Small T-shirt shops and school workshops want to print designs of several colours by hand. Each colour has its own screen, and the shirt must not move between colours. They need a hand-worked screen printing press for up to four colours and one shirt at a time. It is screwed to a workbench, and the shirt is pulled on from the front.

All four screens stay mounted and set through a run. The printer brings any one of them over the shirt, lowers it, draws the squeegee, lifts it and goes on to the next. A lifted screen must stay up unaided, and a lowered one must stay down. The shop is indoors. Ink gets on everything and is wiped off, and no oil may reach the shirts. When the bench is needed for other work, whatever overhangs it must come off with hand tools, leaving the bench screws in place.

| Need | Target or limit |
|---|---|
| Yearly volume | 2,000 presses |
| Print area | at least 350 x 400 mm |
| Screen frames to accept | 508 x 610 mm, 20 to 40 mm thick, 1 to 2 kg |
| Screen when lifted | at least 45° from level |
| Hand force at the screen's front edge | at most 20 N, up or down |
| Sideways repeat of a lowered screen, at the middle of the print | within 0.25 mm |
| Height of mesh over the print surface | adjustable by at least 10 mm, including a gap of 1.5 to 3 mm |
| Squeegee force | 180 N anywhere on the print; surface sinks at most 2 mm |
| Bench area for the base | 550 mm deep, 600 mm wide |
| Room to change screens, all four lifted | a circle of 1.7 m |
| Duty | 50 shirts a day, 250 days a year, five years |
| Mass without screens | at most 20 kg |

**Design reasoning**

**One shirt, four screens**

The shirt stays still, so the screens must come to it. Four hinges fixed round the print surface would put one screen across the side where the shirt goes on. I choose a turning head with four hinged arms at 90°, and one gate at the front that locates whichever arm is down.

Turning the screens level would sweep 2.04 m with 610 mm frames. Lifted to 52°, their corners sweep 1.47 m. The pivots sit 99 mm from the head's axis. A lifted 40 mm frame then starts 278 mm out, while its neighbour is 254 mm wide to each side, so they clear by 24 mm. With the same arms and pivots closer than about 75 mm, they would touch.

**A print surface that a shirt can surround**

A post under the front of the board would block the shirt, so the board hangs on one bar. The worst load is 180 N at the end of the stroke, 603 mm ahead of the front foot. Spine and bar are the same 75 x 38 x 2 mm tube in S355. At the spine's weakest section, through the gate's bolt holes, the stress is about 25 MPa. Stiffness governs: the tube alone sinks 180 × 603² × 926 / (3 × 210,000 × 107,000) = 0.9 mm at the load.

One tube 950 mm long would be stiffer, but could not come off the bench. Spine and bar therefore meet at two 8 mm flanges with two M8 coach bolts. A toe on each flange bears 36 mm below the bolts, so 95 Nm puts 1.3 kN on each bolt. The ears bend at 1,320 × 23.5 / 427 = 73 MPa; 4 mm plate would see 290 MPa.

The board is 15 mm white-faced MDF, 450 mm wide as far as its rounded shoulders, 442 mm along, with a narrow tongue in front. A steel sleeve slides on the bar, and two wing screws lock it through a gib. A screw head in the bar's side stops the sleeve with the board 3 mm clear of a lowered clamp.

**A head that turns freely but does not rock**

A 2 kg screen just above the gate tips the head with about 16 Nm. Two 6204 ball bearings, 22 mm apart between centres, take this as 0.7 kN each, far below their static rating of about 6.5 kN. The upper outer ring has 0.3 mm of room in its seat, so a spacer between the inner rings sets their distance and the balls are not squeezed. The spindle stands on a solid socket welded through the spine, because its nut would otherwise crush a hollow tube.

**Holding a screen up, and then down**

An arm with a 2 kg screen weighs 17 Nm about its pivot when level. A counterweight in the 90 mm behind the pivot would need 19 kg per arm. Two extension springs per arm do it instead, hooked to anchors between the arms.

Their line of pull matters most. Lifted, it passes 30.3 mm from the pivot: 2 × 222 N gives 13.5 Nm, against 11.1 Nm for arm and 2 kg screen. Lowered, the springs pull 312 N each, but only 4.7 mm from the pivot. That is 2.9 Nm, so the screen stays down. So does an empty arm, which weighs 5.6 Nm at level. Anchors 5 mm higher would give the springs 9 mm and those same 5.6 Nm, and the arm could fly up at someone taking out a screen.

Turnbuckles add up to 27 mm of stretch for heavier screens. Fully drawn up, the springs give 4.3 Nm at level, still less than the empty arm. Only with the clamp also set some 10 mm above its printing height would that arm rise by itself.

The spring wire is 3 mm. Its end loops are 12 mm in mean diameter, as loops the size of the coils would raise their peak bending stress from about 910 to 1,200 MPa. A plate on the arm's heel lands flat on a rubber buffer as the upper stop.

**Locating the print**

A detent at the disc's rim would multiply its play about five times by mid-print. The gate works 291 mm from the axis. Two 50 mm rollers first catch the 50 mm wide arm. Then a 5 mm fin under it enters between two 6200 bearings, set in slots to leave 0.02 mm. An M6 screw under each arm lands in the gate's notch and levels that screen. Acetal bushes turn dry on a clamped steel sleeve, and a wave washer takes out side play.

**Gripping the frame**

Each frame lies in a bent channel under two M10 knob screws with swivelling pads. The opening runs from 4 to 49 mm. At 2 Nm a screw presses with about 1 kN. Both together bend the 4 mm web at some 112 MPa; 2 mm sheet would reach 450 MPa and yield. Two coach bolts in slots give 34 mm of height setting.

**Making 2,000 a year**

- Spine, bar, feet and arms are sawn from stock tube, drilled, MIG welded and powder coated. This asks for straight cuts and vented hollows.
- The disc is gravity-cast A356, then turned. Cutting it from 45 mm plate would start with over 9 kg for a part of about 2 kg. It needs draft, fillets and stock on the bearing seats.
- Lugs, anchors and channels, at 8,000 to 16,000 a year, are stamped and bent from one thickness each. Flanges, gate and platen bracket are laser cut, and folded where needed.
- Spindle, socket and spacer are turned. Bushes and rollers are moulded, and knobs are moulded round their studs. The board is routed.
- Bearings, turnbuckles, rivet nuts, labels and fasteners are bought. The turnbuckles need cold-drawn hooks and a 0.5 kN working load.

**Order of assembly**

Weld and coat the base, bar and arms. Bolt in the spindle and fit the gate. Press the bearings and spacer into the disc, slip it on and clamp it with cap and screw. Glue in the buffers, screw on the arms between their lugs, then the anchors. Stick a label on each clamp, fit the clamps and hook in the springs with the arms lifted. Bolt on the bar, slide on the board, and set the gate's bearings and each levelling screw.

**Check against the brief**

- Print area: met; the board is at least 350 mm wide over its first 450 mm.
- Frames: met, 4 to 49 mm thick where 20 to 40 mm is asked; 2 kg holds with 2.4 Nm to spare.
- Lift: met, 52° against 45°.
- Hand force: met by calculation, 7 N to start a 1 kg screen down and 16 N to lift a 2 kg one, both under 20 N; friction is still to be measured. The screen's front edge is 0.887 m from the pivot, so lifting takes (17 − 2 × 0.312 × 4.7) / 0.887 = 16 N.
- Sideways repeat: to be tested. The gate's play gives 0.05 mm at mid-print, but its bearings must be set to the thickest fin, so the four fins must match within about 0.08 mm. Painted 5 mm sheet won't, so they must be ground alike and kept free of paint.
- Mesh height: met, 34 mm for the 10 mm needed, with 7.5 mm of it below the setting for a 2.5 mm gap.
- Sinking under 180 N: missed at the front corners of the print, and to be tested elsewhere. I expect about 1 mm at the middle and 1.8 mm at the end of the stroke, which is close to the limit. At a front corner the bar's twist adds 0.1 mm. The board reaches 115 mm past its plate there; even if its whole 442 mm shared the load, it would bend 180 × 115³ / (3 × 2,750 × 124,000) = 0.3 mm. That makes 2.2 mm or more. Spine and bar need a stiffer tube and the board wider support in front, worked out for 180 N at that corner; both add weight.
- Bench area: met, 489 x 490 mm of 550 x 600 mm, with the whole spine over the bench.
- Turning circle: met, 1.47 m of 1.7 m.
- Removal from the bench: met if the front foot stands 65 mm behind the bench's edge. Two nuts free the bar and board. A lifted clamp still reaches some 25 mm past the edge. It comes off together with its arm, by the four screws in the arm's lugs, once its springs are slackened and unhooked.
- No oil on shirts: met at the hinges, which run dry. The ball bearings are shielded, but shields can let grease past; the gate's, 131 mm behind the board, must be sealed ones.
- Wiping off ink: not shown. The finishes must be tried with the shops' cleaners, and the board's routed edges need a seal that the model lacks.
- Shirt held still: to be tested with the trade's usual pallet adhesive, as only the board itself is locked.
- Duty: to be tested, 62,500 lifts per arm. The spring loops are the likeliest to tire, above all with the turnbuckles drawn up.
- Mass: missed, about 23.8 kg against 20. The four 4 mm channels alone weigh some 4.6 kg; I kept them, the 2 mm tubes and the 8 mm flanges for stiffness. Channels of 3 mm would save only 1.2 kg, so the buyer must be asked whether 24 kg, plus what the stiffening adds, will do.

Two more points remain. Springs that hold 2 kg up will still throw up an empty arm once a hand raises it a little, so screens may be changed on lifted arms only. A label on each clamp says so, etched in stainless steel because ink is wiped off it. But a label stops no arm, so the hazard stays open: the gate needs a catch that holds down an arm without its screen. The lower jaw is expected to tilt about 0.6° at 2 Nm, which the levelling screw takes out.

The model that follows doesn't have the stiffer tube, the board's wider support and edge seal, the gate's catch and sealed bearings, and the ground, unpainted fins yet. They hold up its release; the weight awaits the buyer's answer.

design.py (build123d, millimetres) builds the pieces and their assembly, and ends with product, the parts list, where each made piece names the folder of its shop programs. Its other words: bodies: what moves as one, the first standing still; joins: how the copies of a body hold; joints: a tree, each at 0 in the pose drawn; after: joints that move first; holds_by: the pair that keeps a setting, or hand, or load; stops: copies that meet at the end of a range; loops: pins that close a linkage; springs: their two ends; order: each copy with the way it comes from, and how far; show: about six seconds of the product at work; stands: false if it is held, hung or bolted down; mounted: what a wall, door or bench holds; set: formed after fitting; comes_out: pulls right out; along: threaded on before the wire is fixed; carries: the load of its use; yearly: how many are made in a year; spec: the ratings, loads, sizes and flows of such a product; turn: leaves its place by turning. Part 1 of 2:

FILE: design.py
"""Four-colour, one-station bench screen printing press."""
from math import acos, cos, degrees, radians, sin, tan

from build123d import *


# Base: a spine on two feet, with a flange at each end; the head turns about the z axis
WALL, SPINE_WALL = 1.5, 2  # of feet and arms; of spine and platen bar, which carry the squeegee's load
FOOT_W, FOOT_H, FOOT_MITRE = 25, 50, 30
REAR_FOOT_L, REAR_FOOT_Y, FRONT_FOOT_L, FRONT_FOOT_Y = 490, 81, 286, -242
BENCH_HOLE, BENCH_INSET = 7, 12
SPINE_W, SPINE_H, SPINE_FRONT, SPINE_REAR = 75, 38, -309, 164
SPINE_Z, SPINE_TOP = FOOT_H + SPINE_H / 2, FOOT_H + SPINE_H
FLANGE_L, FLANGE_H, FLANGE_T, FLANGE_R, FLANGE_BOLT, VENT = 164, 40, 8, 15, 61, 12
FLANGE_TOE_W, FLANGE_TOE_H = 40, 16  # a toe under the tube bears on its mate well below the bolts, and keeps the joint from gaping
NECK_HOLE = 9  # takes the square neck of a DIN 603 M8 coach bolt
WELD_NUT_HOLE = 10.5  # takes the pilot of a DIN 929 M8 weld nut
CLEAR_M6, CLEAR_M8, CLEAR_M10 = 6.6, 9, 11

# Platen, measured from its rear edge; it stands against its rear stop, clear of a lowered clamp
PLATEN_W, PLATEN_L, PLATEN_T, PLATEN_Y = 450, 540, 15, -425
PLATEN_SIDE = [(PLATEN_W / 2, 0, 20), (PLATEN_W / 2, 442, 35), (55, 478, 40), (45, PLATEN_L, 15)]  # across, along, corner radius
PLATEN_MID = 242  # where the printed centre lines cross
BAR_L, BAR_REAR = 460, SPINE_FRONT - 2 * FLANGE_T
PLATE_W, PLATE_L, PLATE_T, PLATE_R, PLATE_Y = 120, 200, 4, 10, PLATEN_Y - PLATEN_MID
WINDOW_W, WINDOW_L = 56, 160  # in the plate, which so bears over the bar's side walls
SLEEVE_L, SLEEVE_T, SLEEVE_PLAY, LOCK_PITCH, LOCK_L = 130, 2.5, 0.5, 80, 16
GIB_W, GIB_L, GIB_T, GIB_TAB, GIB_DROP = 70, SLEEVE_L + 10, 3, 16, 1.5
BOARD_SCREWS = [(x, y) for x in (-50, 50) for y in (-88, 0, 88)]
BOARD_HOLE, BOARD_SINK, PILOT_D, PILOT_DEPTH = 4.5, 8.1, 2.8, 11
SLEEVE_W, SLEEVE_H = SPINE_W + 2 * (SLEEVE_T + SLEEVE_PLAY), SPINE_H + GIB_T + GIB_DROP + SLEEVE_T
BAR_SCREW_D, BAR_SCREW_HEAD, BAR_SCREW_PILOT = 4.8, 9.1, 4  # its head is the sleeve's rear stop
BAR_SCREW_Y = PLATE_Y + (SLEEVE_L + BAR_SCREW_HEAD) / 2

# Turntable on two 6204 bearings
DISC_D, DISC_T, DISC_Z, DISC_EDGE, CAST_DRAFT = 280, 12, 134, 2, 2
HUB_D, HUB_L, HUB_BORE, HUB_FILLET, HUB_GRIP, HUB_GRIP_L = 70, 40, 42, 5, 64, 18
POCKET_AT, POCKET_D, POCKET_DEPTH = 107, 50, 6  # lighten the disc from below
BOSS_D, BOSS_H = 72, 1
MAIN_BEARING, ROLLER_BEARING, REGISTER_BEARING = (20, 47, 14), (8, 22, 7), (10, 30, 9)  # 6204, 608, 6200
SEAT_D, JOURNAL_D = MAIN_BEARING[1] - 0.02, MAIN_BEARING[0] - 0.01  # N7 and g6: the head slips on to its spindle
SEAT_SPARE, JOURNAL_SHORT = 0.3, 0.5  # the spacer alone sets the bearings apart, and the cap clamps their inner rings
CAP_D, CAP_T, CAP_RELIEF = 45, 4, 0.5
SPINDLE_D, SPINDLE_THREAD, SPINDLE_TAIL, SPINDLE_THREAD_L, SPINDLE_TAP = 25, 16, 63, 28, 22
SOCKET_COLLAR, COLLAR_T = 31, 2
SOCKET_D, SOCKET_BORE, SOCKET_L = SPINDLE_D - 0.2, 16.5, SPINE_H + 2 * COLLAR_T
SPACER_BORE, SPACER_L, SPACER_COLLAR = 20.4, HUB_L - CAP_T - 2 * MAIN_BEARING[2], HUB_BORE - 0.5
SPINDLE_Z = SPINE_Z + SOCKET_L / 2
SPINDLE_SEAT, SPINDLE_L = DISC_Z - HUB_L - SPINDLE_Z, DISC_Z - CAP_T - JOURNAL_SHORT - SPINDLE_Z

# Hinges and spring anchors; along the arm, across it, and up from the disc. The pivot bolt clamps a steel sleeve between
# the lugs, the arm's bushes turn on that sleeve, and a wave washer holds the arm against one lug.
PIVOT_R, PIVOT_H, PIVOT_HOLE, LIFT = 99, 27, 8.2, 52
LUG_IN, LUG_W, LUG_H, LUG_FOOT, LUG_T, LUG_SCREW, LUG_SCREW_OUT = 30.5, 54, 45, 21.5, 2.5, 19, 14
AXLE_D, AXLE_WALL = 12, 2  # the sleeve
BUSH_D, BUSH_L, BUSH_FLANGE, BUSH_T, BUSH_PLAY = 16, 12, 34, 3, 0.15
SHIM, WAVE, WAVE_GAP = (17, 24, 0.5), (17, 30, 0.5), 0.7  # DIN 988 and DIN 137: bore, outside, thickness
CROSS_D, CROSS_WALL, CROSS_END = 20, 2.5, LUG_IN - BUSH_T - SHIM[2]  # the bushes slip into a cross tube
CROSS_L = CROSS_END + LUG_IN - BUSH_T - WAVE_GAP
ANCHOR_R, ANCHOR_W, ANCHOR_H, ANCHOR_FOOT, ANCHOR_T = 82, 34, 36, 30, 4
ANCHOR_HOLE, ANCHOR_HOLE_H, ANCHOR_PITCH, ANCHOR_SCREW = 10, 27, 16, 20  # holes low enough for an empty arm to stay down
CORNER = 3

# Arm, measured from its pivot
ARM_W, ARM_H, ARM_L = 50, 30, 269
HEAD_L, HEAD_H, HEAD_T, HEAD_R, HEAD_BOLT = 136, 56, 4, 16, 49
HEAD_DROP = 10  # the head plate hangs below the arm, and backs the clamp's web at printing height
FIN_T, FIN_FROM, FIN_TO, FIN_H = 5, 189, 224, 33
FIN_CORNERS = [(FIN_FROM, 0, 0), (FIN_FROM, -FIN_H, 4), (FIN_TO, -FIN_H, 4), (FIN_TO, 0, 0)]

# Upper stop: the raised arm's heel is cut level, and a plate on it lands flat on a rubber buffer in the disc
HEEL_DROP, HEEL_BACK, HEEL_L, HEEL_W, HEEL_T = 15, 40, 30, 54, 4  # DROP, BACK: below and behind the pivot
BUFFER_L, BUFFER_W, BUFFER_T, BUFFER_ROOM = 20, 50, 10, 1.5
BUFFER_R, BUFFER_SUNK = PIVOT_R - HEEL_BACK + BUFFER_L / 2, BUFFER_T - (PIVOT_H - HEEL_DROP - HEEL_T)
HEEL = HEEL_DROP / sin(radians(LIFT))

# Lower stop: an M6 screw under each arm lands in the gate's notch, and sets that screen level
STOP_AT, STOP_L, STOP_NUT_HOLE, STOP_LOCK_H = 180, 25, 9, 3

# Screen clamp, measured from the middle of its back
CLAMP_L, CLAMP_H, JAW, CLAMP_T = 244, 72, 50, 4
CLAMP_TRAVEL, SLOT_L = 17, 44.7
CLAMP_SET = (-8, -7, -2, -3)  # height of each clamp in its slots
EAR_AT, EAR_W, EAR_ROOT, EAR_L, EAR_HOLE, EAR_HOLE_AT, EAR_GAP = 103, 18, 21, 22, 5.5, 14.5, 4
EAR_Z = EAR_ROOT - 1.5 * CLAMP_T
KNOB_AT, KNOB_OUT, RIVET_HOLE, TOOL_HOLE = 75, 28, 13, 15
KNOB_D, KNOB_LOBES, LOBE_H, DOME_H, KNOB_BOSS_D, KNOB_BOSS_H = 54, 5, 10, 3, 25, 13
STAR = [(32, 6), (18, 14)]  # a tip and a hollow of the star: corner's distance from the axis, and its rounding
STUD_D, STUD_PITCH, STUD_L, STUD_THREAD, STUD_WIRE, STUD_SUNK, STUD_HEAD, STUD_HEAD_H = 10, 1.5, 60, 63, 9, 8, 13, 6
PAD_D, PAD_T, PAD_HOLE, DISH_D, DISH_H = 26, 2, 6.3, 12, 3
SPIGOT_D, SPIGOT_L, SPIGOT_TAP = 6, PAD_T + 0.3, 10  # an M4 screw seats on the spigot and leaves the pad free to swivel
PAD_H = PAD_T + DISH_H
RIVET_L, RIVET_RIM, OPENING = 14, 0.7, 30  # OPENING: between pad and lower jaw
LABEL_L, LABEL_W, LABEL_T = 80, 30, 0.5  # lies between the knobs

# Lift springs and M5 turnbuckles. The springs hold a raised arm with a screen of up to 2.5 kg on its buffer; at a lowered
# arm they pull close to the pivot, so that the screen's weight keeps it in the gate until it is lifted by hand.
SPRING_D, SPRING_WIRE, SPRING_COILS, SPRING_L = 20, 3, 31, 132  # wire EN 10270-1 DH
LOOP_D, LOOP_OUT = 12, 8  # end loops are smaller than the coils, which eases their bending; OUT: beyond the coils
LOOP_SEAT = (EAR_HOLE - SPRING_WIRE) / 2 - 0.3  # a loop bears on the edges of the ear's hole
SPRING_RATE = 81500 * SPRING_WIRE**4 / (8 * (SPRING_D - SPRING_WIRE) ** 3 * SPRING_COILS)
SPRING_CLOSED, SPRING_TENSION = SPRING_COILS * SPRING_WIRE + 2 * LOOP_OUT, 90  # close wound with 90 N of initial tension
SPRING_FREE = round(SPRING_CLOSED - SPRING_TENSION / SPRING_RATE)  # a spring without initial tension that pulls alike
RING_R, RING_WIRE, BUCKLE_FROM, BUCKLE_L, HOOK_L, EYE_L = 6.5, 4.5, 44, 70, 62, 58  # hook and eye are 8.5 across inside
HOOK_NECK, HOOK_IN, HOOK_OUT, HOOK_H = 4, 2.2, 6.7, ANCHOR_HOLE_H + 6.2  # IN, OUT, H: middle of a hook's ring on its anchor

# Gate, measured from the spine's top and the plate's front
GATE_Y, GATE_T, GATE_W, GATE_H, HORN_W, NOTCH_H, WING_H, GATE_R = -283, 3, 134, 81, 34, 48, 8, 5
GATE_FOOT, GATE_BOLT, GATE_BOLT_BACK, GATE_NUT_HOLE = 31, 25, 19.5, 11
ROLLER_D, ROLLER_W, ROLLER_H, ROLLER_SLOT, ROLLER_SLOT_W, ROLLER_WALL, ROLLER_PLAY = 50, 18, 68, 22, 8.5, 3, 0.3
REGISTER_H, REGISTER_PLAY = 33, 0.01
REGISTER_SLOT = (13, 10.5)  # each bearing is slid up to a fin and then locked
ROLLER_X = (ARM_W + ROLLER_D) / 2 + ROLLER_PLAY
REGISTER_X = (FIN_T + REGISTER_BEARING[1]) / 2 + REGISTER_PLAY
STOP_OUT = DISC_Z + PIVOT_H - ARM_H / 2 - SPINE_TOP - NOTCH_H  # from a level arm down to the notch
GATE_CORNERS = [(SPINE_W / 2, WING_H, 1.5), (GATE_W / 2, WING_H, GATE_R), (GATE_W / 2, GATE_H, GATE_R),
                (GATE_W / 2 - HORN_W, GATE_H, GATE_R), (GATE_W / 2 - HORN_W, NOTCH_H, 1.5)]  # from the foot's edge round to the notch

# ISO hexagons and washers by thread: across flats, head height, nut height; bore, outside, thickness
HEX = {6: (10, 4, STOP_LOCK_H), 8: (13, 5.3, 6.8), 10: (16, 6.4, 8.4), 16: (24, 10, 14.8)}
WASHER = {8: (8.4, 16, 1.6), 10: (10.5, 20, 2), 16: (17, 30, 3)}
UP, DOWN = (Align.CENTER, Align.CENTER, Align.MIN), (Align.CENTER, Align.CENTER, Align.MAX)


def tube_section(w, h, wall=WALL):
    with BuildSketch() as section:
        RectangleRounded(w, h, 2 * wall)
        RectangleRounded(w - 2 * wall, h - 2 * wall, wall, mode=Mode.SUBTRACT)
    return section.sketch


def angle_section(a, b, t):
    """An L of sheet, its outer corner at the origin, bent to a radius of one thickness."""
    with BuildSketch() as section:
        Polygon((0, 0), (a, 0), (a, t), (t, t), (t, b), (0, b), align=None)
        fillet(section.vertices().sort_by_distance((t, t))[0], t)
        fillet(section.vertices().sort_by_distance((0, 0))[0], 2 * t)
    return section.sketch


def channel_section(w, h, t):
    """A U of sheet with its back on the x axis."""
    half = Pos(-w / 2, 0) * angle_section(w / 2, h, t)
    return half + half.mirror(Plane.YZ)


def rounded(corners):
    """A face through (x, y, corner radius) points."""
    with BuildSketch() as outline:
        Polygon(*[c[:2] for c in corners], align=None)
        for x, y, r in corners:
            if r:
                fillet(outline.vertices().sort_by_distance((x, y))[0], r)
    return outline.sketch


def both_sides(corners):
    return corners + [(-x, y, r) for x, y, r in reversed(corners)]


def turned(*profile):
    """A solid of revolution about z through (radius, z) points."""
    with BuildPart() as part:
        with BuildSketch(Plane.XZ):
            Polygon(*profile, align=None)
        revolve(axis=Axis.Z)
    return part.part


def make_foot(length):
    slant = FOOT_H * tan(radians(FOOT_MITRE))
    with BuildPart() as foot:
        with BuildSketch(Plane.YZ):
            with Locations((0, FOOT_H / 2)):
                add(tube_section(FOOT_W, FOOT_H))
        extrude(amount=length / 2, both=True)
        with BuildSketch(Plane.XZ):
            Polygon((-length / 2, 0), (length / 2, 0), (length / 2 - slant, FOOT_H), (slant - length / 2, FOOT_H), align=None)
        extrude(amount=FOOT_W, both=True, mode=Mode.INTERSECT)
        with GridLocations(length - 2 * BENCH_INSET, 0, 2, 1):
            Cylinder(BENCH_HOLE / 2, 4 * WALL, mode=Mode.SUBTRACT)
    return foot.part


def make_rear_foot():
    return make_foot(REAR_FOOT_L)


def make_front_foot():
    return make_foot(FRONT_FOOT_L)


def make_spine():
    with BuildPart() as spine:
        with BuildSketch(Plane.XZ.offset(-SPINE_REAR)):
            add(tube_section(SPINE_W, SPINE_H, SPINE_WALL))
        extrude(amount=SPINE_REAR - SPINE_FRONT)
        Hole(SPINDLE_D / 2)  # for the spindle's socket
        with Locations((0, GATE_Y + GATE_BOLT_BACK, SPINE_H / 2)), GridLocations(2 * GATE_BOLT, 0, 2, 1):
            CounterSinkHole(GATE_NUT_HOLE / 2, GATE_NUT_HOLE / 2 + 0.5, 2 * SPINE_WALL, 90)
    return spine.part


def flange_outline():
    with BuildSketch() as outline:
        RectangleRounded(FLANGE_L, FLANGE_H, FLANGE_R)
        add(rounded(both_sides([(FLANGE_TOE_W / 2, -FLANGE_H / 2 - FLANGE_TOE_H, CORNER), (SPINE_W / 2, -FLANGE_H / 2, 0)])))
        Circle(VENT / 2, mode=Mode.SUBTRACT)  # vents the tube
        with GridLocations(2 * FLANGE_BOLT, 0, 2, 1):
            RectangleRounded(NECK_HOLE, NECK_HOLE, 1, mode=Mode.SUBTRACT)
    return outline.sketch


def make_flange():
    with BuildPart() as flange:
        with BuildSketch():
            add(flange_outline())
        extrude(amount=FLANGE_T)
    return flange.part


def make_platen_bar():
    with BuildPart() as bar:
        with BuildSketch(Plane.XZ):
            add(tube_section(SPINE_W, SPINE_H, SPINE_WALL))
        extrude(amount=BAR_L)
        with Locations(Pos(SPINE_W / 2, BAR_SCREW_Y - BAR_REAR) * Rot(0, 90, 0)):
            Hole(BAR_SCREW_PILOT / 2, 2 * SPINE_WALL)
    return bar.part


def make_platen_plate():
    """Lies between bar and board"""
    with BuildPart() as plate:
        with BuildSketch():
            RectangleRounded(PLATE_W, PLATE_L, PLATE_R)
            RectangleRounded(WINDOW_W, WINDOW_L, PLATE_R, mode=Mode.SUBTRACT)
        extrude(amount=PLATE_T)
        with Locations(*[Pos(x, y) * Rot(180, 0, 0) for x, y in BOARD_SCREWS]):
            CounterSinkHole(BOARD_HOLE / 2, BOARD_SINK / 2, counter_sink_angle=90)
    return plate.part


def make_platen_sleeve():
    """Slides along the bar and carries the lock screws"""
    with BuildPart() as sleeve:
        with BuildSketch(Plane.XZ):
            add(channel_section(SLEEVE_W, SLEEVE_H, SLEEVE_T))
        extrude(amount=SLEEVE_L / 2, both=True)
        with GridLocations(0, LOCK_PITCH, 1, 2):
            Hole(WELD_NUT_HOLE / 2)
    return sleeve.part


def make_platen_gib():
    """Spreads the lock screws' thrust to the bar's corners; its tabs keep it in the sleeve"""
    with BuildPart() as gib:
        with BuildSketch(Plane.YZ):
            add(channel_section(GIB_L, GIB_TAB, GIB_T))
        extrude(amount=GIB_W / 2, both=True)
    return gib.part


def platen_outline():
    return rounded(both_sides([(x, -y, r) for x, y, r in PLATEN_SIDE]))


def make_platen():
    with BuildPart() as platen:
        with BuildSketch():
            add(platen_outline())
        extrude(amount=PLATEN_T, dir=(0, 0, 1))
        with Locations(*[(x, y - PLATEN_MID) for x, y in BOARD_SCREWS]):
            Cylinder(PILOT_D / 2, PILOT_DEPTH, align=UP, mode=Mode.SUBTRACT)
    return platen.part


def make_socket():
    """Welded through both walls of the spine, its collar on the lower one, so that the spindle's nut draws up on solid steel"""
    with BuildPart() as socket:
        Cylinder(SOCKET_D / 2, SOCKET_L, align=UP)
        Cylinder(SOCKET_COLLAR / 2, COLLAR_T, align=UP)
        Hole(SOCKET_BORE / 2)
    return socket.part


def make_spacer():
    """Clamped between the inner rings; its collar keeps it on the hub's axis until the spindle is in"""
    with BuildPart() as spacer:
        Cylinder(SPINDLE_D / 2, SPACER_L, align=UP)
        with Locations((0, 0, SPACER_L / 2)):
            Cylinder(SPACER_COLLAR / 2, COLLAR_T)
        Hole(SPACER_BORE / 2)
    return spacer.part


def make_spindle():
    """Stands on the socket and carries the head's bearings"""
    with BuildPart() as spindle:
        Cylinder(SPINDLE_D / 2, SPINDLE_SEAT, align=UP)
        Cylinder(JOURNAL_D / 2, SPINDLE_L, align=UP)
        Cylinder(SPINDLE_THREAD / 2, SPINDLE_TAIL, align=DOWN)
        ends = spindle.edges().filter_by(GeomType.CIRCLE).sort_by(Axis.Z)
        chamfer([ends[0], ends[-1]], 1)
        with Locations((0, 0, SPINDLE_L)):
            Hole(5, SPINDLE_TAP)
            Hole(4.25, SPINDLE_TAP + 6)
    return spindle.part


def disc_screws():
    """Where the lugs and anchors are screwed on."""
    lugs = [Pos(PIVOT_R + x, s * (LUG_IN + LUG_SCREW_OUT)) for s in (-1, 1) for x in (-LUG_SCREW, LUG_SCREW)]
    anchors = [Rot(0, 0, 45) * Pos(ANCHOR_R - ANCHOR_SCREW, s * ANCHOR_PITCH / 2) for s in (-1, 1)]
    return [[Rot(0, 0, 90 * k - 90) * place for k in range(4) for place in places] for places in (lugs, anchors)]


def disc_body(stock=0):
    """The turntable's outside: one casting with its hub, and with stock on the faces that are turned."""
    lean, hub = tan(radians(CAST_DRAFT)), HUB_L - DISC_T + stock
    with BuildPart() as disc:
        with Locations((0, 0, -DISC_T)):
            Cone(DISC_D / 2, DISC_D / 2 - DISC_T * lean, DISC_T, align=UP)
            fillet(disc.edges().sort_by(Axis.Z)[-1], DISC_EDGE)
            Cone(HUB_D / 2 - hub * lean, HUB_D / 2, hub, align=DOWN)
        fillet(disc.edges().filter_by(GeomType.CIRCLE).sort_by_distance((0, 0, -DISC_T))[0], HUB_FILLET)
        if stock:
            Cone(DISC_D / 2 - 3, DISC_D / 2 - 3 - stock, stock, align=UP)
        else:
            Cone(BOSS_D / 2, BOSS_D / 2 - 2 * BOSS_H, BOSS_H, align=UP)
        with BuildSketch(Plane.XY.offset(-BUFFER_SUNK)):  # seats of the buffers
            with PolarLocations(BUFFER_R, 4):
                RectangleRounded(BUFFER_L + 2 * BUFFER_ROOM, BUFFER_W + 2 * BUFFER_ROOM, CORNER + BUFFER_ROOM)
        extrude(amount=BUFFER_SUNK + stock, taper=-10, mode=Mode.SUBTRACT)
        fillet(disc.edges(Select.LAST).group_by(Axis.Z)[0], BUFFER_ROOM)
        with Locations((0, 0, -DISC_T)), PolarLocations(POCKET_AT, 8):
            Cone(POCKET_D / 2, (POCKET_D - POCKET_DEPTH) / 2, POCKET_DEPTH, align=UP, mode=Mode.SUBTRACT)
        fillet(disc.edges(Select.LAST).group_by(Axis.Z)[-1], CORNER)
    return disc.part


def make_disc():
    width = MAIN_BEARING[2]
    with BuildPart() as disc:
        add(disc_body())
        Hole(HUB_BORE / 2)
        with Locations((0, 0, -CAP_T - width - SEAT_SPARE)):
            Cylinder(SEAT_D / 2, 2 * width, align=UP, mode=Mode.SUBTRACT)
        with Locations((0, 0, -HUB_L)):
            Cylinder(SEAT_D / 2, width, align=UP, mode=Mode.SUBTRACT)
            add(make_ring(HUB_GRIP, HUB_D, HUB_GRIP_L), mode=Mode.SUBTRACT)  # turned true for the chuck
        with Locations(*sum(disc_screws(), [])):
            Hole(3, DISC_T + 1)
    return disc.part


def make_cap():
    with BuildPart() as cap:
        Cylinder(SPINDLE_D / 2, CAP_T, align=UP)  # bears on the inner ring alone
        with Locations((0, 0, CAP_RELIEF)):
            Cylinder(CAP_D / 2, CAP_T - CAP_RELIEF, align=UP)
        Hole(CLEAR_M10 / 2)
    return cap.part


def make_lug():
    with BuildPart() as lug:
        with BuildSketch(Plane.YZ):
            add(angle_section(LUG_FOOT, LUG_H, LUG_T))
        extrude(amount=LUG_W / 2, both=True)
        with BuildSketch(Plane.XZ):
            SlotOverall(2 * LUG_H, LUG_W, rotation=90)
            with Locations((0, PIVOT_H)):
                Circle(PIVOT_HOLE / 2, mode=Mode.SUBTRACT)
        extrude(amount=-LUG_FOOT, mode=Mode.INTERSECT)
        fillet(lug.edges().filter_by(Axis.Z).group_by(Axis.Y)[-1], CORNER)
        with Locations((0, LUG_SCREW_OUT)), GridLocations(2 * LUG_SCREW, 0, 2, 1):
            Hole(CLEAR_M6 / 2)
    return lug.part

def make_anchor():
    with BuildPart() as anchor:
        with BuildSketch(Plane.YZ):
            add(angle_section(ANCHOR_FOOT, ANCHOR_H, ANCHOR_T))
        extrude(amount=ANCHOR_W / 2, both=True)
        fillet(anchor.edges().filter_by(Axis.Z).group_by(Axis.Y)[-1] + anchor.edges().filter_by(Axis.Y).group_by(Axis.Z)[-1], CORNER)
        with Locations((0, ANCHOR_SCREW)), GridLocations(ANCHOR_PITCH, 0, 2, 1):
            Hole(CLEAR_M6 / 2)
        with Locations(Plane.XZ), Locations((0, ANCHOR_HOLE_H)), GridLocations(ANCHOR_PITCH, 0, 2, 1):
            Hole(ANCHOR_HOLE / 2)
    return anchor.part


def make_pivot_sleeve():
    """Sets the lugs apart and takes the pivot bolt's pull"""
    return make_ring(PIVOT_HOLE, AXLE_D, 2 * LUG_IN)

def make_bush():
    r, bore = (BUSH_D - BUSH_PLAY) / 2, (AXLE_D + BUSH_PLAY) / 2  # captive between arm and lug; the springs take up its play
    draft = BUSH_L * tan(radians(0.6))
    with BuildPart() as bush:
        with BuildSketch(Plane.XZ):
            Polygon((bore, BUSH_T), (BUSH_FLANGE / 2, BUSH_T), (BUSH_FLANGE / 2, 0), (r, 0), (r - draft, -BUSH_L), (bore + draft, -BUSH_L), (bore, 0), align=None)
        revolve(axis=Axis.Z)
    return bush.part


def make_arm():
    with BuildPart() as arm:
        with BuildSketch(Plane.YZ.offset(ARM_L)):
            add(tube_section(ARM_W, ARM_H))
        extrude(amount=-ARM_L - 2 * HEEL)
        split(bisect_by=Plane.XY.rotated((0, LIFT, 0)).offset(-HEEL_DROP))
        with Locations(Plane.XZ):
            Hole(CROSS_D / 2)
        with Locations(Pos(STOP_AT, 0, -ARM_H / 2) * Rot(180, 0, 0)):
            CounterSinkHole(STOP_NUT_HOLE / 2, STOP_NUT_HOLE / 2 + 0.5, 2 * WALL, 90)
    return arm.part


def make_cross_tube():
    """Faced to length, welded through the arm's root and reamed for the bushes"""
    return make_ring(BUSH_D, CROSS_D, CROSS_L)


def make_heel_plate():
    with BuildPart() as plate:
        with BuildSketch():
            RectangleRounded(HEEL_L, HEEL_W, CORNER)
        extrude(amount=HEEL_T)
    return plate.part


def make_buffer():
    """Natural rubber of 70 Shore A"""
    with BuildPart() as buffer:
        with BuildSketch():
            RectangleRounded(BUFFER_L, BUFFER_W, CORNER)
        extrude(amount=BUFFER_T)
    return buffer.part


def make_head_plate():
    with BuildPart() as plate:
        with BuildSketch():
            RectangleRounded(HEAD_L, HEAD_H, HEAD_R)
            with GridLocations(2 * HEAD_BOLT, 0, 2, 1):
                RectangleRounded(NECK_HOLE, NECK_HOLE, 1, mode=Mode.SUBTRACT)
        extrude(amount=HEAD_T)
    return plate.part


def make_fin():
    with BuildPart() as fin:
        with BuildSketch():
            add(rounded(FIN_CORNERS))
        extrude(amount=FIN_T / 2, both=True)
    return fin.part


def ear_flat():
    """Length of a spring ear before it is bent out of the web."""
    return EAR_L - CLAMP_T + radians(90) * CLAMP_T * 1.38


def make_channel():
    """The web's back lies in the yz plane, the jaws point to +x."""
    with BuildPart() as channel:
        with BuildSketch(Plane(origin=(0, 0, 0), x_dir=(0, 0, 1), z_dir=(0, 1, 0))):
            add(channel_section(CLAMP_H, JAW, CLAMP_T))
        extrude(amount=CLAMP_L / 2, both=True)
        fillet(channel.edges().filter_by(Axis.Z).group_by(Axis.X)[-1], CORNER)
        with BuildSketch(Plane.YZ):
            with GridLocations(2 * HEAD_BOLT, 0, 2, 1):
                RectangleRounded(NECK_HOLE, SLOT_L, CORNER)
        extrude(amount=CLAMP_T, mode=Mode.SUBTRACT)
        with BuildSketch(Plane.YZ):  # windows, out of which the ears are bent
            with Locations((0, EAR_ROOT)), GridLocations(2 * EAR_AT, 0, 2, 1):
                SlotOverall(2 * (ear_flat() + EAR_GAP), EAR_W + 2 * EAR_GAP, rotation=90)
            split(bisect_by=Plane.XZ.offset(-EAR_ROOT))
            with Locations((-EAR_AT, EAR_ROOT), (EAR_AT, EAR_ROOT)), GridLocations(EAR_W + EAR_GAP, 0, 2, 1):
                Circle(EAR_GAP / 2)
        extrude(amount=CLAMP_T, mode=Mode.SUBTRACT)
        with BuildPart(mode=Mode.PRIVATE) as ear:
            with BuildSketch(Plane(origin=(CLAMP_T, 0, EAR_ROOT - 2 * CLAMP_T), x_dir=(-1, 0, 0), z_dir=(0, 1, 0))):
                add(angle_section(EAR_L + CLAMP_T, 3 * CLAMP_T, CLAMP_T))
            extrude(amount=EAR_W / 2, both=True)
            with BuildSketch():
                SlotOverall(2 * EAR_L, EAR_W)
                with Locations((-EAR_HOLE_AT, 0)):
                    Circle(EAR_HOLE / 2, mode=Mode.SUBTRACT)
            extrude(amount=CLAMP_H, mode=Mode.INTERSECT)
        with GridLocations(0, 2 * EAR_AT, 1, 2):
            add(ear.part)
        with Locations((KNOB_OUT, 0)), GridLocations(0, 2 * KNOB_AT, 1, 2):
            Cylinder(RIVET_HOLE / 2, CLAMP_H, align=UP, mode=Mode.SUBTRACT)
            Cylinder(TOOL_HOLE / 2, CLAMP_H, align=DOWN, mode=Mode.SUBTRACT)  # lets a key reach the pad's screw
    return channel.part


def make_label():
    """Says on the clamp's upper jaw that screens are changed on lifted arms only"""
    with BuildPart() as label:
        with BuildSketch():
            RectangleRounded(LABEL_W, LABEL_L, CORNER)
        extrude(amount=LABEL_T)
    return label.part


def stud_body():
    """M10 stud with a hexagon that keys it in the knob; z = 0 is the shoulder behind the pad."""
    with BuildPart() as stud:
        Cylinder(STUD_D / 2, STUD_THREAD, align=UP)
        Cylinder(STUD_WIRE / 2, STUD_L + STUD_SUNK, align=UP)
        with BuildSketch(Plane.XY.offset(STUD_L + STUD_SUNK)):
            RegularPolygon(STUD_HEAD / 2, 6, major_radius=False)
        extrude(amount=STUD_HEAD_H)
    return stud.part


def make_stud():
    with BuildPart() as stud:
        add(stud_body())
        Cylinder(SPIGOT_D / 2, SPIGOT_L, align=DOWN)
        with Locations(Pos(0, 0, -SPIGOT_L) * Rot(180, 0, 0)):
            Hole(2, SPIGOT_TAP)
            Hole(1.65, SPIGOT_TAP + 3)
    return stud.part


def make_pad():
    """Dished, so that the head of its screw stays clear of the frame."""
    top = [(PAD_HOLE / 2, 0), (DISH_D / 2, 0), (DISH_D / 2 + DISH_H, -DISH_H), (PAD_D / 2, -DISH_H)]
    return turned(*top, *[(r, z - PAD_T) for r, z in reversed(top)])


def knob_body():
    """Five-lobed star knob, its boss's end on z = 0."""
    top, step = KNOB_BOSS_H + LOBE_H, radians(180 / KNOB_LOBES)
    with BuildPart() as knob:
        for z, size in ((KNOB_BOSS_H, 1), (top + DOME_H + 1, 0.98)):  # drafted
            with BuildSketch(Plane.XY.offset(z)):
                add(rounded([(size * at * cos(i * step), size * at * sin(i * step), size * r) for i, (at, r) in enumerate(STAR * KNOB_LOBES)]))
        loft(ruled=True)
        with BuildSketch(Plane.XZ):
            with BuildLine():
                Polyline((0, top + DOME_H), (0, 0), (KNOB_D / 2, 0), (KNOB_D / 2, top))
                TangentArc((0, top + DOME_H), (KNOB_D / 2, top), tangent=(1, 0))
            make_face()
        revolve(axis=Axis.Z, mode=Mode.INTERSECT)
        Cone(KNOB_BOSS_D / 2 - 0.5, KNOB_BOSS_D / 2, KNOB_BOSS_H, align=UP)
    return knob.part


def make_knob():
    with BuildPart() as knob:
        add(knob_body())
        with Locations((0, 0, -STUD_L)):
            add(stud_body(), mode=Mode.SUBTRACT)
    return knob.part


def make_spring():
    r = LOOP_D / 2
    with BuildPart() as spring:
        with Locations((0, 0, SPRING_L / 2)):
            Cylinder(SPRING_D / 2, SPRING_L - 2 * LOOP_OUT)
            Hole(SPRING_D / 2 - SPRING_WIRE)
        with Locations((0, 0, r), (0, 0, SPRING_L - r)):
            Torus(r, SPRING_WIRE / 2 - 0.05, rotation=(90, 0, 0))
        Cylinder(SPRING_D, SPRING_L, align=UP, mode=Mode.INTERSECT)  # the fitted length runs to the middle of each loop's wire
    return spring.part


def make_gate():
    with BuildPart() as gate:
        with BuildSketch(Plane.YZ):
            add(angle_section(GATE_FOOT, GATE_H, GATE_T))
        extrude(amount=GATE_W / 2, both=True)
        with BuildSketch(Plane.XZ):
            add(rounded(both_sides([(SPINE_W / 2, 0, 0), *GATE_CORNERS])))
            with Locations((0, ROLLER_H)), GridLocations(2 * ROLLER_X, 0, 2, 1):
                SlotOverall(ROLLER_SLOT, ROLLER_SLOT_W, mode=Mode.SUBTRACT)
            with Locations((0, REGISTER_H)), GridLocations(2 * REGISTER_X, 0, 2, 1):
                SlotOverall(*REGISTER_SLOT, mode=Mode.SUBTRACT)
        extrude(amount=GATE_FOOT, both=True, mode=Mode.INTERSECT)
        fillet(gate.edges().filter_by(Axis.Z).group_by(Axis.Y)[-1], CORNER)
        with Locations((0, GATE_BOLT_BACK)), GridLocations(2 * GATE_BOLT, 0, 2, 1):
            Hole(CLEAR_M8 / 2)
    return gate.part


def make_roller():
    """Tyre moulded round a 608 bearing, which stands on z = 0; the closed face looks to +z."""
    r, seat, width, w, hub, draft = ROLLER_D / 2, ROLLER_BEARING[1] / 2, ROLLER_BEARING[2], ROLLER_WALL, 2, 0.2
    back, front = (width - ROLLER_W) / 2, (width + ROLLER_W) / 2
    with BuildPart() as roller:
        with BuildSketch(Plane.XZ) as section:
            Polygon((seat, 0), (seat, width), (seat - 1, width), (seat - 1 + draft, front), (r - draft, front), (r, back), (r - w + 0.5, back),
                    (r - w - draft, front - w), (seat + hub + draft, front - w), (seat + hub, -2), (seat - 1 + draft, -2), (seat - 1, 0), align=None)  # hollow back
            for corner, radius in (((r, front), 2.5), ((r - w, front - w), 1), ((seat + hub, front - w), 1)):
                fillet(section.vertices().sort_by_distance(corner)[0], radius)
        revolve(axis=Axis.Z)
    return roller.part


def make_ring(bore, outside, width):
    with BuildPart() as ring:
        Cylinder(outside / 2, width, align=UP)
        Hole(bore / 2)
    return ring.part


def make_inner_ring(bore, outside, width):
    return make_ring(bore, bore + 0.32 * (outside - bore), width)


def make_outer_ring(bore, outside, width):
    shield, land, r = (bore + 0.32 * (outside - bore)) / 2 + 0.05, (bore + 0.7 * (outside - bore)) / 2, outside / 2
    return turned((shield, 0.3), (land, 0.3), (land, 0), (r, 0), (r, width), (land, width), (land, width - 0.3), (shield, width - 0.3))


def make_hexagon(flats, height):
    with BuildPart() as hexagon:
        with BuildSketch():
            RegularPolygon(flats / 2, 6, major_radius=False)
        extrude(amount=height)
        r, edge = flats / 2, flats * 0.08
        add(turned((0, 0), (r, 0), (r + 1.2 * edge, edge), (r + 1.2 * edge, height - edge), (r, height), (0, height)), mode=Mode.INTERSECT)
    return hexagon.part


def make_nut(d, collar=0):
    with BuildPart() as nut:
        add(make_hexagon(HEX[d][0], HEX[d][2]))
        Cylinder(HEX[d][0] / 2 - 0.5, HEX[d][2] + collar, align=UP)
        Hole(d / 2)
    return nut.part


def make_bolt(d, length):
    with BuildPart() as bolt:
        add(make_hexagon(*HEX[d][:2]))
        Cylinder(d / 2, length, align=DOWN)
        chamfer(bolt.edges().sort_by(Axis.Z)[0], 0.6)
    return bolt.part


def make_cap_screw(d, length, head, key):
    with BuildPart() as screw:
        Cylinder(head / 2, d, align=UP)
        Cylinder(d / 2, length, align=DOWN)
        ends = screw.edges().sort_by(Axis.Z)
        chamfer([ends[0], ends[-1]], 0.6)
        with BuildSketch(Plane.XY.offset(d)):
            RegularPolygon(key / 2, 6, major_radius=False)
        extrude(amount=-0.55 * d, mode=Mode.SUBTRACT)
    return screw.part


def make_coach_bolt(length):
    with BuildPart() as bolt:
        with BuildSketch(Plane.XZ):
            with BuildLine():
                Polyline((0, 4.5), (0, -length), (4, -length), (4, 0), (10, 0), (10, 1))
                TangentArc((0, 4.5), (10, 1), tangent=(1, 0))
            make_face()
        revolve(axis=Axis.Z)
        Box(8, 8, 4.5, align=DOWN)
    return bolt.part


def rivet_nut_body(d, r, grip):
    """Profile of a rivet nut below its head, with the fold that forms behind the sheet when it is set."""
    return [(d / 2, -RIVET_L), (r, -RIVET_L), (r, -grip - 2), (r + 1, -grip - 1.5), (r + 1, -grip), (r, -grip)]


def make_rivet_nut():
    r = RIVET_HOLE / 2
    return turned(*rivet_nut_body(STUD_D, r, CLAMP_T), (r, 0), (r + 0.75, 0), (r + 0.75, RIVET_RIM), (STUD_D / 2, RIVET_RIM))


def make_flush_nut(d, hole, wall):
    r = hole / 2
    return turned(*rivet_nut_body(d, r, wall), (r, -0.5), (r + 0.5, 0), (d / 2, 0))  # flush in a tube's wall


def make_round_screw(d, length, head, height):
    return turned((0, -length), (d / 2, -length), (d / 2, 0), (head / 2, 0), (head / 2, 0.4 * height), (0.25 * head, height), (0, height))


def make_wood_screw():
    return turned((0, -14), (2, -9.2), (2, -2), (4, 0), (0, 0))


def make_weld_nut():
    with BuildPart() as nut:
        add(make_hexagon(14, 5.6))
        Cylinder(WELD_NUT_HOLE / 2 - 0.05, 0.9, align=DOWN)
        Hole(4)
    return nut.part


def make_wing_screw():
    with BuildPart() as screw:
        Cone(8, 6.25, 10, align=UP)
        Cylinder(4, LOCK_L, align=DOWN)
        with BuildSketch(Plane.XZ):
            add(rounded(both_sides([(6, 1, 0), (21, 11, 4), (16, 21, 4), (4, 8, 0)])))
        extrude(amount=1.5, both=True)
    return screw.part


def make_buckle_hook():
    """The hook's ring lies about the origin in the yz plane, its shank along +z."""
    turn = degrees(acos(HOOK_NECK / (RING_R + HOOK_NECK)))
    start = HOOK_NECK * tan(radians(turn))
    with BuildPart() as hook:
        with BuildSketch(Plane.XY.offset(start)):
            Circle(RING_WIRE / 2)
        revolve(axis=Axis((0, -HOOK_NECK, start), (-1, 0, 0)), revolution_arc=turn)
        with BuildSketch(Plane.XZ.rotated((90 - turn, 0, 0))), Locations((0, RING_R)):
            Circle(RING_WIRE / 2)
        revolve(axis=Axis.X, revolution_arc=146 + turn)
        with Locations((0, 0, HOOK_L)):
            Cylinder(RING_WIRE / 2, HOOK_L - start, align=DOWN)
            Cylinder(2.5, HOOK_L - 20, align=DOWN)
    return hook.part


def make_buckle_body():
    with BuildPart() as body:
        with BuildSketch():
            SlotOverall(12, 8)
        extrude(amount=BUCKLE_L)
        chamfer(body.edges().group_by(Axis.Z)[0] + body.edges().group_by(Axis.Z)[-1], 3, 1)
        with Locations((0, 0, BUCKLE_L / 2)):
            Box(7, 10, BUCKLE_L - 16, mode=Mode.SUBTRACT)
        Hole(2.5)
    return body.part


def make_buckle_eye():
    """The eye lies about the origin in the xz plane, its shank along -z."""
    with BuildPart() as eye:
        Torus(RING_R, RING_WIRE / 2, rotation=(90, 0, 0))
        with Locations((0, 0, -EYE_L)):
            Cylinder(RING_WIRE / 2 - 0.2, EYE_L - RING_R, align=UP)
            Cylinder(2.5, EYE_L - 14, align=UP)
    return eye.part


# Places. Arm 1 points at the platen; each has a -y and a +y side.
SIDES, FOUR = (-1, 1), range(4)
PAIRS = [(k, s) for k in FOUR for s in SIDES]
TO_FRONT, TO_REAR, FLIP = Rot(90, 0, 0), Rot(-90, 0, 0), Rot(180, 0, 0)  # turn a piece's z to -y, +y and -z
STATIONS = [Pos(0, 0, DISC_Z) * Rot(0, 0, 90 * k - 90) for k in FOUR]
ARMS = [station * Pos(PIVOT_R, 0, PIVOT_H) * Rot(0, -LIFT, 0) for station in STATIONS]
CLAMPS = [arm * Pos(ARM_L + HEAD_T, 0, height) for arm, height in zip(ARMS, CLAMP_SET)]
STUDS = [CLAMPS[k] * Pos(KNOB_OUT, s * KNOB_AT, CLAMP_T + OPENING + PAD_H - CLAMP_H / 2) for k, s in PAIRS]
STOPS = [arm * Pos(STOP_AT, 0, -ARM_H / 2) * FLIP for arm in ARMS]
HOOKS = [(STATIONS[k] * Rot(0, 0, 45 * s) * Pos(ANCHOR_R - HOOK_IN, -s * HOOK_OUT, HOOK_H)).position for k, s in PAIRS]
EARS = [(CLAMPS[k] * Pos(-EAR_HOLE_AT - LOOP_SEAT, s * EAR_AT, EAR_Z)).position for k, s in PAIRS]
GATE = Pos(0, GATE_Y, SPINE_TOP)
ROLLERS = [GATE * Pos(s * ROLLER_X, GATE_T + HEX[8][2] + ROLLER_BEARING[2], ROLLER_H) * TO_FRONT for s in SIDES]
REGISTERS = [GATE * Pos(s * REGISTER_X, -WASHER[10][2], REGISTER_H) * TO_FRONT for s in SIDES]


def way(place, *direction):
    """A direction of a placed piece, in the product's frame."""
    return (place * Pos(*direction)).position - place.position


def pull_line(i):
    """From a turnbuckle's hook, z toward the spring's ear."""
    along, across = (EARS[i] - HOOKS[i]).normalized(), way(ARMS[i // 2], 0, 1, 0)
    return Plane(HOOKS[i], across - along * across.dot(along), along).location


PULLS = [pull_line(i) for i in range(8)]
SPRINGS = [pull * Pos(0, 0, (ear - hook).length - SPRING_L) for pull, ear, hook in zip(PULLS, EARS, HOOKS)]

if __name__ == "__main__":
    flange, coach_bolt, nut8, nut10, m6 = make_flange(), make_coach_bolt(20), make_nut(8), make_nut(10, 3), make_cap_screw(6, 14, 10, 5)
    washer8, washer10 = (make_ring(*WASHER[d]) for d in (8, 10))
    lug, anchor, bush, arm, head_plate, fin, channel = make_lug(), make_anchor(), make_bush(), make_arm(), make_head_plate(), make_fin(), make_channel()
    knob, stud, pad, rivet_nut, spring, roller = make_knob(), make_stud(), make_pad(), make_rivet_nut(), make_spring(), make_roller()
    hook, buckle, eye = make_buckle_hook(), make_buckle_body(), make_buckle_eye()
    plate, sleeve = Pos(0, PLATE_Y, SPINE_TOP), Pos(0, PLATE_Y, SPINE_TOP - SLEEVE_H)
    flange_bolts = [Pos(s * FLANGE_BOLT, BAR_REAR, SPINE_Z) * TO_REAR for s in SIDES]
    gate_bolts = [GATE * Pos(s * GATE_BOLT, GATE_BOLT_BACK) for s in SIDES]
    clamp_bolts = [ARMS[k] * Pos(ARM_L + HEAD_T + CLAMP_T, s * HEAD_BOLT, -HEAD_DROP) * Rot(0, -90, 0) for k, s in PAIRS]
    arm_sides = [ARMS[k] * Pos(0, s * LUG_IN) * Rot(-90 * s, 0, 0) for k, s in PAIRS]
    main_bearings = [Pos(0, 0, DISC_Z - HUB_L), Pos(0, 0, DISC_Z - CAP_T - MAIN_BEARING[2])]
    washer_t = WASHER[8][2]
    nut_seats = [*[p * Pos(0, 0, 2 * FLANGE_T) for p in flange_bolts], *[p * Pos(0, 0, ROLLER_BEARING[2] + HEX[8][2] + GATE_T) for p in ROLLERS],
                 *[p * Pos(0, 0, HEAD_T + CLAMP_T) for p in clamp_bolts]]
    assembly = Compound(children=[
        Pos(0, 0, SPINE_Z) * make_spine(),  # Spine-1
        Pos(0, 0, SPINDLE_Z) * FLIP * make_socket(),  # Socket-1
        Pos(0, REAR_FOOT_Y) * make_rear_foot(),  # Rear foot-1
        Pos(0, FRONT_FOOT_Y) * make_front_foot(),  # Front foot-1
        *[Pos(0, y, SPINE_Z) * TO_FRONT * flange for y in (SPINE_REAR + FLANGE_T, SPINE_FRONT, SPINE_FRONT - FLANGE_T)],  # Flange
        Pos(0, BAR_REAR, SPINE_Z) * make_platen_bar(),  # Platen bar-1

        Pos(SPINE_W / 2, BAR_SCREW_Y, SPINE_Z) * Rot(0, 90, 0) * make_round_screw(BAR_SCREW_D, 9.5, BAR_SCREW_HEAD, 4),  # Bar screw-1
        plate * make_platen_plate(),  # Platen plate-1
        sleeve * make_platen_sleeve(),  # Platen sleeve-1
        Pos(0, PLATE_Y, FOOT_H) * FLIP * make_platen_gib(),  # Platen gib-1
        *[sleeve * Pos(0, s * LOCK_PITCH / 2) * FLIP * make_weld_nut() for s in SIDES],  # Weld nut
        *[Pos(0, PLATE_Y + s * LOCK_PITCH / 2, FOOT_H - GIB_T - LOCK_L) * FLIP * make_wing_screw() for s in SIDES],  # Wing screw

        Pos(0, PLATEN_Y, SPINE_TOP + PLATE_T) * make_platen(),  # Platen-1
        *[plate * Pos(x, y) * FLIP * make_wood_screw() for x, y in BOARD_SCREWS],  # Board screw
        Pos(0, 0, SPINDLE_Z) * make_spindle(),  # Spindle-1
        Pos(0, 0, SPINDLE_Z - SOCKET_L) * FLIP * make_ring(*WASHER[16]),  # Spindle washer-1
        Pos(0, 0, SPINDLE_Z - SOCKET_L - WASHER[16][2]) * FLIP * make_nut(16),  # Spindle nut-1
        *[p * make_inner_ring(*MAIN_BEARING) for p in main_bearings],  # Main inner ring
        *[p * make_outer_ring(*MAIN_BEARING) for p in main_bearings],  # Main outer ring
        main_bearings[0] * Pos(0, 0, MAIN_BEARING[2]) * make_spacer(),  # Spacer-1
        Pos(0, 0, DISC_Z) * make_disc(),  # Disc-1
        Pos(0, 0, DISC_Z - CAP_T) * make_cap(),  # Cap-1
        Pos(0, 0, DISC_Z) * make_cap_screw(10, 20, 16, 8),  # Centre screw-1
        *[p * Pos(BUFFER_R, 0, -BUFFER_SUNK) * make_buffer() for p in STATIONS],  # Buffer
        *[STATIONS[k] * Pos(PIVOT_R, s * LUG_IN) * Rot(0, 0, 90 - 90 * s) * lug for k, s in PAIRS],  # Lug
        *[p * Rot(0, 0, 45) * Pos(ANCHOR_R, 0) * Rot(0, 0, 90) * anchor for p in STATIONS],  # Anchor
        *[Pos(0, 0, DISC_Z + t) * p * m6 for t, places in zip((LUG_T, ANCHOR_T), disc_screws()) for p in places],  # Disc screw
        *[p * arm for p in ARMS],  # Arm
        *[p * Pos(0, -CROSS_END) * TO_REAR * make_cross_tube() for p in ARMS],  # Cross tube
        *[p * Pos(PIVOT_R - HEEL_BACK + HEEL_L / 2, 0, PIVOT_H - HEEL_DROP - HEEL_T) * make_heel_plate() for p in STATIONS],  # Heel plate
        *[p * Pos(ARM_L, 0, -HEAD_DROP) * Plane.YZ.location * head_plate for p in ARMS],  # Head plate
        *[p * Pos(0, 0, -ARM_H / 2) * TO_FRONT * fin for p in ARMS],  # Fin
        *[p * make_flush_nut(6, STOP_NUT_HOLE, WALL) for p in STOPS],  # Stop nut
        *[p * make_nut(6) for p in STOPS],  # Stop lock nut
        *[p * Pos(0, 0, STOP_OUT - HEX[6][1]) * make_bolt(6, STOP_L) for p in STOPS],  # Stop screw
        *[p * Pos(0, 0, -BUSH_T) * FLIP * make_ring(*SHIM) for p in arm_sides[::2]],  # Side washer
        *[p * Pos(0, 0, -BUSH_T) * FLIP * make_ring(*WAVE) for p in arm_sides[1::2]],  # Wave washer
        *[p * Pos(0, 0, -BUSH_T) * bush for p in arm_sides],  # Pivot bush
        *[p * FLIP * make_pivot_sleeve() for p in arm_sides[::2]],  # Pivot sleeve
        *[p * Pos(0, 0, LUG_T + washer_t) * make_bolt(8, 80) for p in arm_sides[::2]],  # Pivot bolt
        *[p * Pos(0, 0, LUG_T) * washer8 for p in arm_sides],  # Pivot washer
        *[p * Pos(0, 0, LUG_T + washer_t) * make_nut(8, 2.4) for p in arm_sides[1::2]],  # Lock nut
        *[p * channel for p in CLAMPS],  # Channel
        *[p * Pos(KNOB_OUT, 0, CLAMP_H / 2) * make_label() for p in CLAMPS],  # Label
        *[CLAMPS[k] * Pos(KNOB_OUT, s * KNOB_AT, CLAMP_H / 2) * rivet_nut for k, s in PAIRS],  # Rivet nut
        *[p * stud for p in STUDS],  # Stud
        *[p * Pos(0, 0, STUD_L) * knob for p in STUDS],  # Knob
        *[p * pad for p in STUDS],  # Pad
        *[p * Pos(0, 0, -SPIGOT_L) * FLIP * make_round_screw(4, 8, 7.6, 2.2) for p in STUDS],  # Pad screw
        *[p * FLIP * make_coach_bolt(30) for p in flange_bolts],  # Flange bolt
        *[p * FLIP * coach_bolt for p in clamp_bolts],  # Coach bolt
        *[p * washer8 for p in nut_seats],  # Washer
        *[p * Pos(0, 0, washer_t) * nut8 for p in nut_seats],  # Nut
        *[p * hook for p in PULLS],  # Turnbuckle hook
        *[p * Pos(0, 0, BUCKLE_FROM) * buckle for p in PULLS],  # Turnbuckle body
        *[p * Pos(0, 0, (RING_WIRE + SPRING_WIRE) / 2 - RING_R) * eye for p in SPRINGS],  # Turnbuckle eye
        *[p * Rot(0, 0, 90) * spring for p in SPRINGS],  # Spring
        GATE * make_gate(),  # Gate-1
        *[p * make_flush_nut(8, GATE_NUT_HOLE, SPINE_WALL) for p in gate_bolts],  # Gate nut
        *[p * Pos(0, 0, GATE_T) * washer8 for p in gate_bolts],  # Gate washer
        *[p * Pos(0, 0, GATE_T + washer_t) * make_bolt(8, 20) for p in gate_bolts],  # Gate bolt
        *[p * roller for p in ROLLERS],  # Roller
        *[p * make_inner_ring(*ROLLER_BEARING) for p in ROLLERS],  # Roller inner ring
        *[p * make_outer_ring(*ROLLER_BEARING) for p in ROLLERS],  # Roller outer ring
        *[p * FLIP * make_bolt(8, 30) for p in ROLLERS],  # Roller bolt
        *[p * Pos(0, 0, ROLLER_BEARING[2]) * nut8 for p in ROLLERS],  # Roller nut
        *[p * make_inner_ring(*REGISTER_BEARING) for p in REGISTERS],  # Register inner ring
        *[p * make_outer_ring(*REGISTER_BEARING) for p in REGISTERS],  # Register outer ring
        *[p * Pos(0, 0, -WASHER[10][2] - GATE_T) * FLIP * make_bolt(10, 30) for p in REGISTERS],  # Register bolt
        *[p * Pos(0, 0, z) * washer10 for p in REGISTERS for z in (-WASHER[10][2], REGISTER_BEARING[2])],  # Register washer
        *[p * Pos(0, 0, REGISTER_BEARING[2] + WASHER[10][2]) * nut10 for p in REGISTERS],  # Register nut
    ])


def copies(name, *numbers):
    return [f"{name}-{n}" for n in numbers]


def each(names, number):
    return [f"{name}-{number}" for name in names]


def put(pieces, source=None, travel=30, **more):
    return {"put": pieces, **({"from": list(source), "travel": travel} if source else {}), **more}


def made(name, material, finish, **more):
    return {name: {"folder": name.lower().replace(" ", "_"), "material": material, "finish": finish, **more}}


def thread(d, pitch, start, end, male=True):
    return {"male": male, "d": d, "pitch": pitch, "from": [0, 0, start], "to": [0, 0, end]}


def unit(name, *threads, finish="zinc steel", material="steel"):
    return {"bought": name, "finish": finish, "material": material, "threads": list(threads)}


def hinge(name, on, moves, place, axis=(0, 0, 1), **more):
    return {"name": name, "type": "hinge", "on": on, "moves": moves, "at": list(place.position), "axis": list(way(place, *axis)), **more}


STEEL, LOADED, BLACK, BLUE, ZINC = "mild steel S235", "structural steel S355", "black paint", "#1766c4 paint", "zinc steel"
TURNBUCKLE = "turnbuckle M5, hook and eye of cold-drawn wire, working load 0.5 kN"
BUCKLE = dict(finish="stainless steel", material="stainless steel 304")
BUCKLE_PARTS = ("Turnbuckle hook", "Turnbuckle body", "Turnbuckle eye")
ARM_PARTS = ("Cross tube", "Heel plate", "Head plate", "Fin")
MAIN_RINGS = ("Main inner ring", "Main outer ring")
ABOVE, BELOW, FRONT, REAR = (0, 0, 1), (0, 0, -1), (0, -1, 0), (0, 1, 0)
PAD_TO_TOP = CLAMP_H - CLAMP_T - OPENING - PAD_H
KNOB_TURNS = [360 * mm / STUD_PITCH for mm in (PAD_TO_TOP + RIVET_RIM - STUD_L, PAD_TO_TOP - RIVET_L)]  # knob down on the rivet nut, pad up against it
LOCK_TURNS = 360 * (STOP_OUT - HEX[6][1] - STOP_LOCK_H)  # a lock nut run back against its stop screw's head
PLATEN_TRAVEL = [0, PLATE_Y + GIB_L / 2 - BAR_REAR + BAR_L]  # from the bar screw's head, and off the bar
OFF_CONTACT = 2.5  # gap under the mesh
PRINT_SET = SPINE_TOP + PLATE_T + PLATEN_T + OFF_CONTACT - CLAMP_T + CLAMP_H / 2 - DISC_Z - PIVOT_H


def arm_steps(k):
    """Welds an arm, bolts it between its lugs, and screws those to the disc."""
    n, two, p = k + 1, (2 * k + 1, 2 * k + 2), ARMS[k]
    out, up, sides = way(p, 1, 0, 0), way(p, 0, 0, 1), [way(p, 0, s, 0) for s in SIDES]
    return [
        {"group": f"stop {n}", "steps": [put([f"Stop screw-{n}"]), put([f"Stop lock nut-{n}"], up)]},
        {"group": f"arm {n}", "steps": [
            put([f"Arm-{n}"]), put([f"Cross tube-{n}"], sides[0], 60), put([f"Heel plate-{n}"], BELOW), put([f"Head plate-{n}"], out), put([f"Fin-{n}"], -up),
            put([f"Stop nut-{n}"], -up), put([f"@stop {n}"], -up), put([f"Side washer-{n}"], sides[0]), put([f"Wave washer-{n}"], sides[1]),
            *[put([f"Pivot bush-{i}"], side) for i, side in zip(two, sides)], put([f"Pivot sleeve-{n}"], sides[0], 65),
            *[put([f"{name}-{i}"], side) for name in ("Lug", "Pivot washer") for i, side in zip(two, sides)],
            put([f"Pivot bolt-{n}"], sides[0], 82), put([f"Lock nut-{n}"], sides[1], 12)]},
        put([f"@arm {n}"], ABOVE, 60), put(copies("Disc screw", *range(4 * k + 1, 4 * k + 5)), ABOVE)]


def clamp_steps(k):
    n, two, p = k + 1, (2 * k + 1, 2 * k + 2), ARMS[k]
    out, up = way(p, 1, 0, 0), way(p, 0, 0, 1)
    return [
        *[{"group": f"knob {i}", "steps": [put([f"Stud-{i}"]), put([f"Knob-{i}"], up)]} for i in two],
        {"group": f"clamp {n}", "steps": [put([f"Channel-{n}"]), put(copies("Rivet nut", *two), up), put([f"Label-{n}"], up), *[put([f"@knob {i}"], up, 50) for i in two],
                                          put(copies("Pad", *two), -up, 10), put(copies("Pad screw", *two), -up, 45)]},
        put([f"@clamp {n}"], out), put(copies("Coach bolt", *two), out, 22),
        *[put(copies(name, *[i + 4 for i in two]), -out, 30) for name in ("Washer", "Nut")]]


def anchor_steps(k):
    """Hooks two turnbuckle ends into an anchor, and sets it on the disc."""
    hooks = [put([f"Turnbuckle hook-{i + 1}"], way(PULLS[i] * Rot(-40, 0, 0), 0, 0, 1), 70, turn={"at": list(HOOKS[i]), "axis": list(way(PULLS[i], 1, 0, 0)), "angle": -170})
             for i in (2 * k + 1, (2 * k + 2) % 8)]
    return [{"group": f"anchor {k + 1}", "steps": [put([f"Anchor-{k + 1}"]), *hooks]}, put([f"@anchor {k + 1}"], ABOVE, 50)]


product = {
    "name": "Four-colour screen printing press",
    "yearly": 2000,
    "pieces": {
        **made("Spine", LOADED, BLACK), **made("Rear foot", STEEL, BLACK), **made("Front foot", STEEL, BLACK), **made("Flange", LOADED, BLACK),
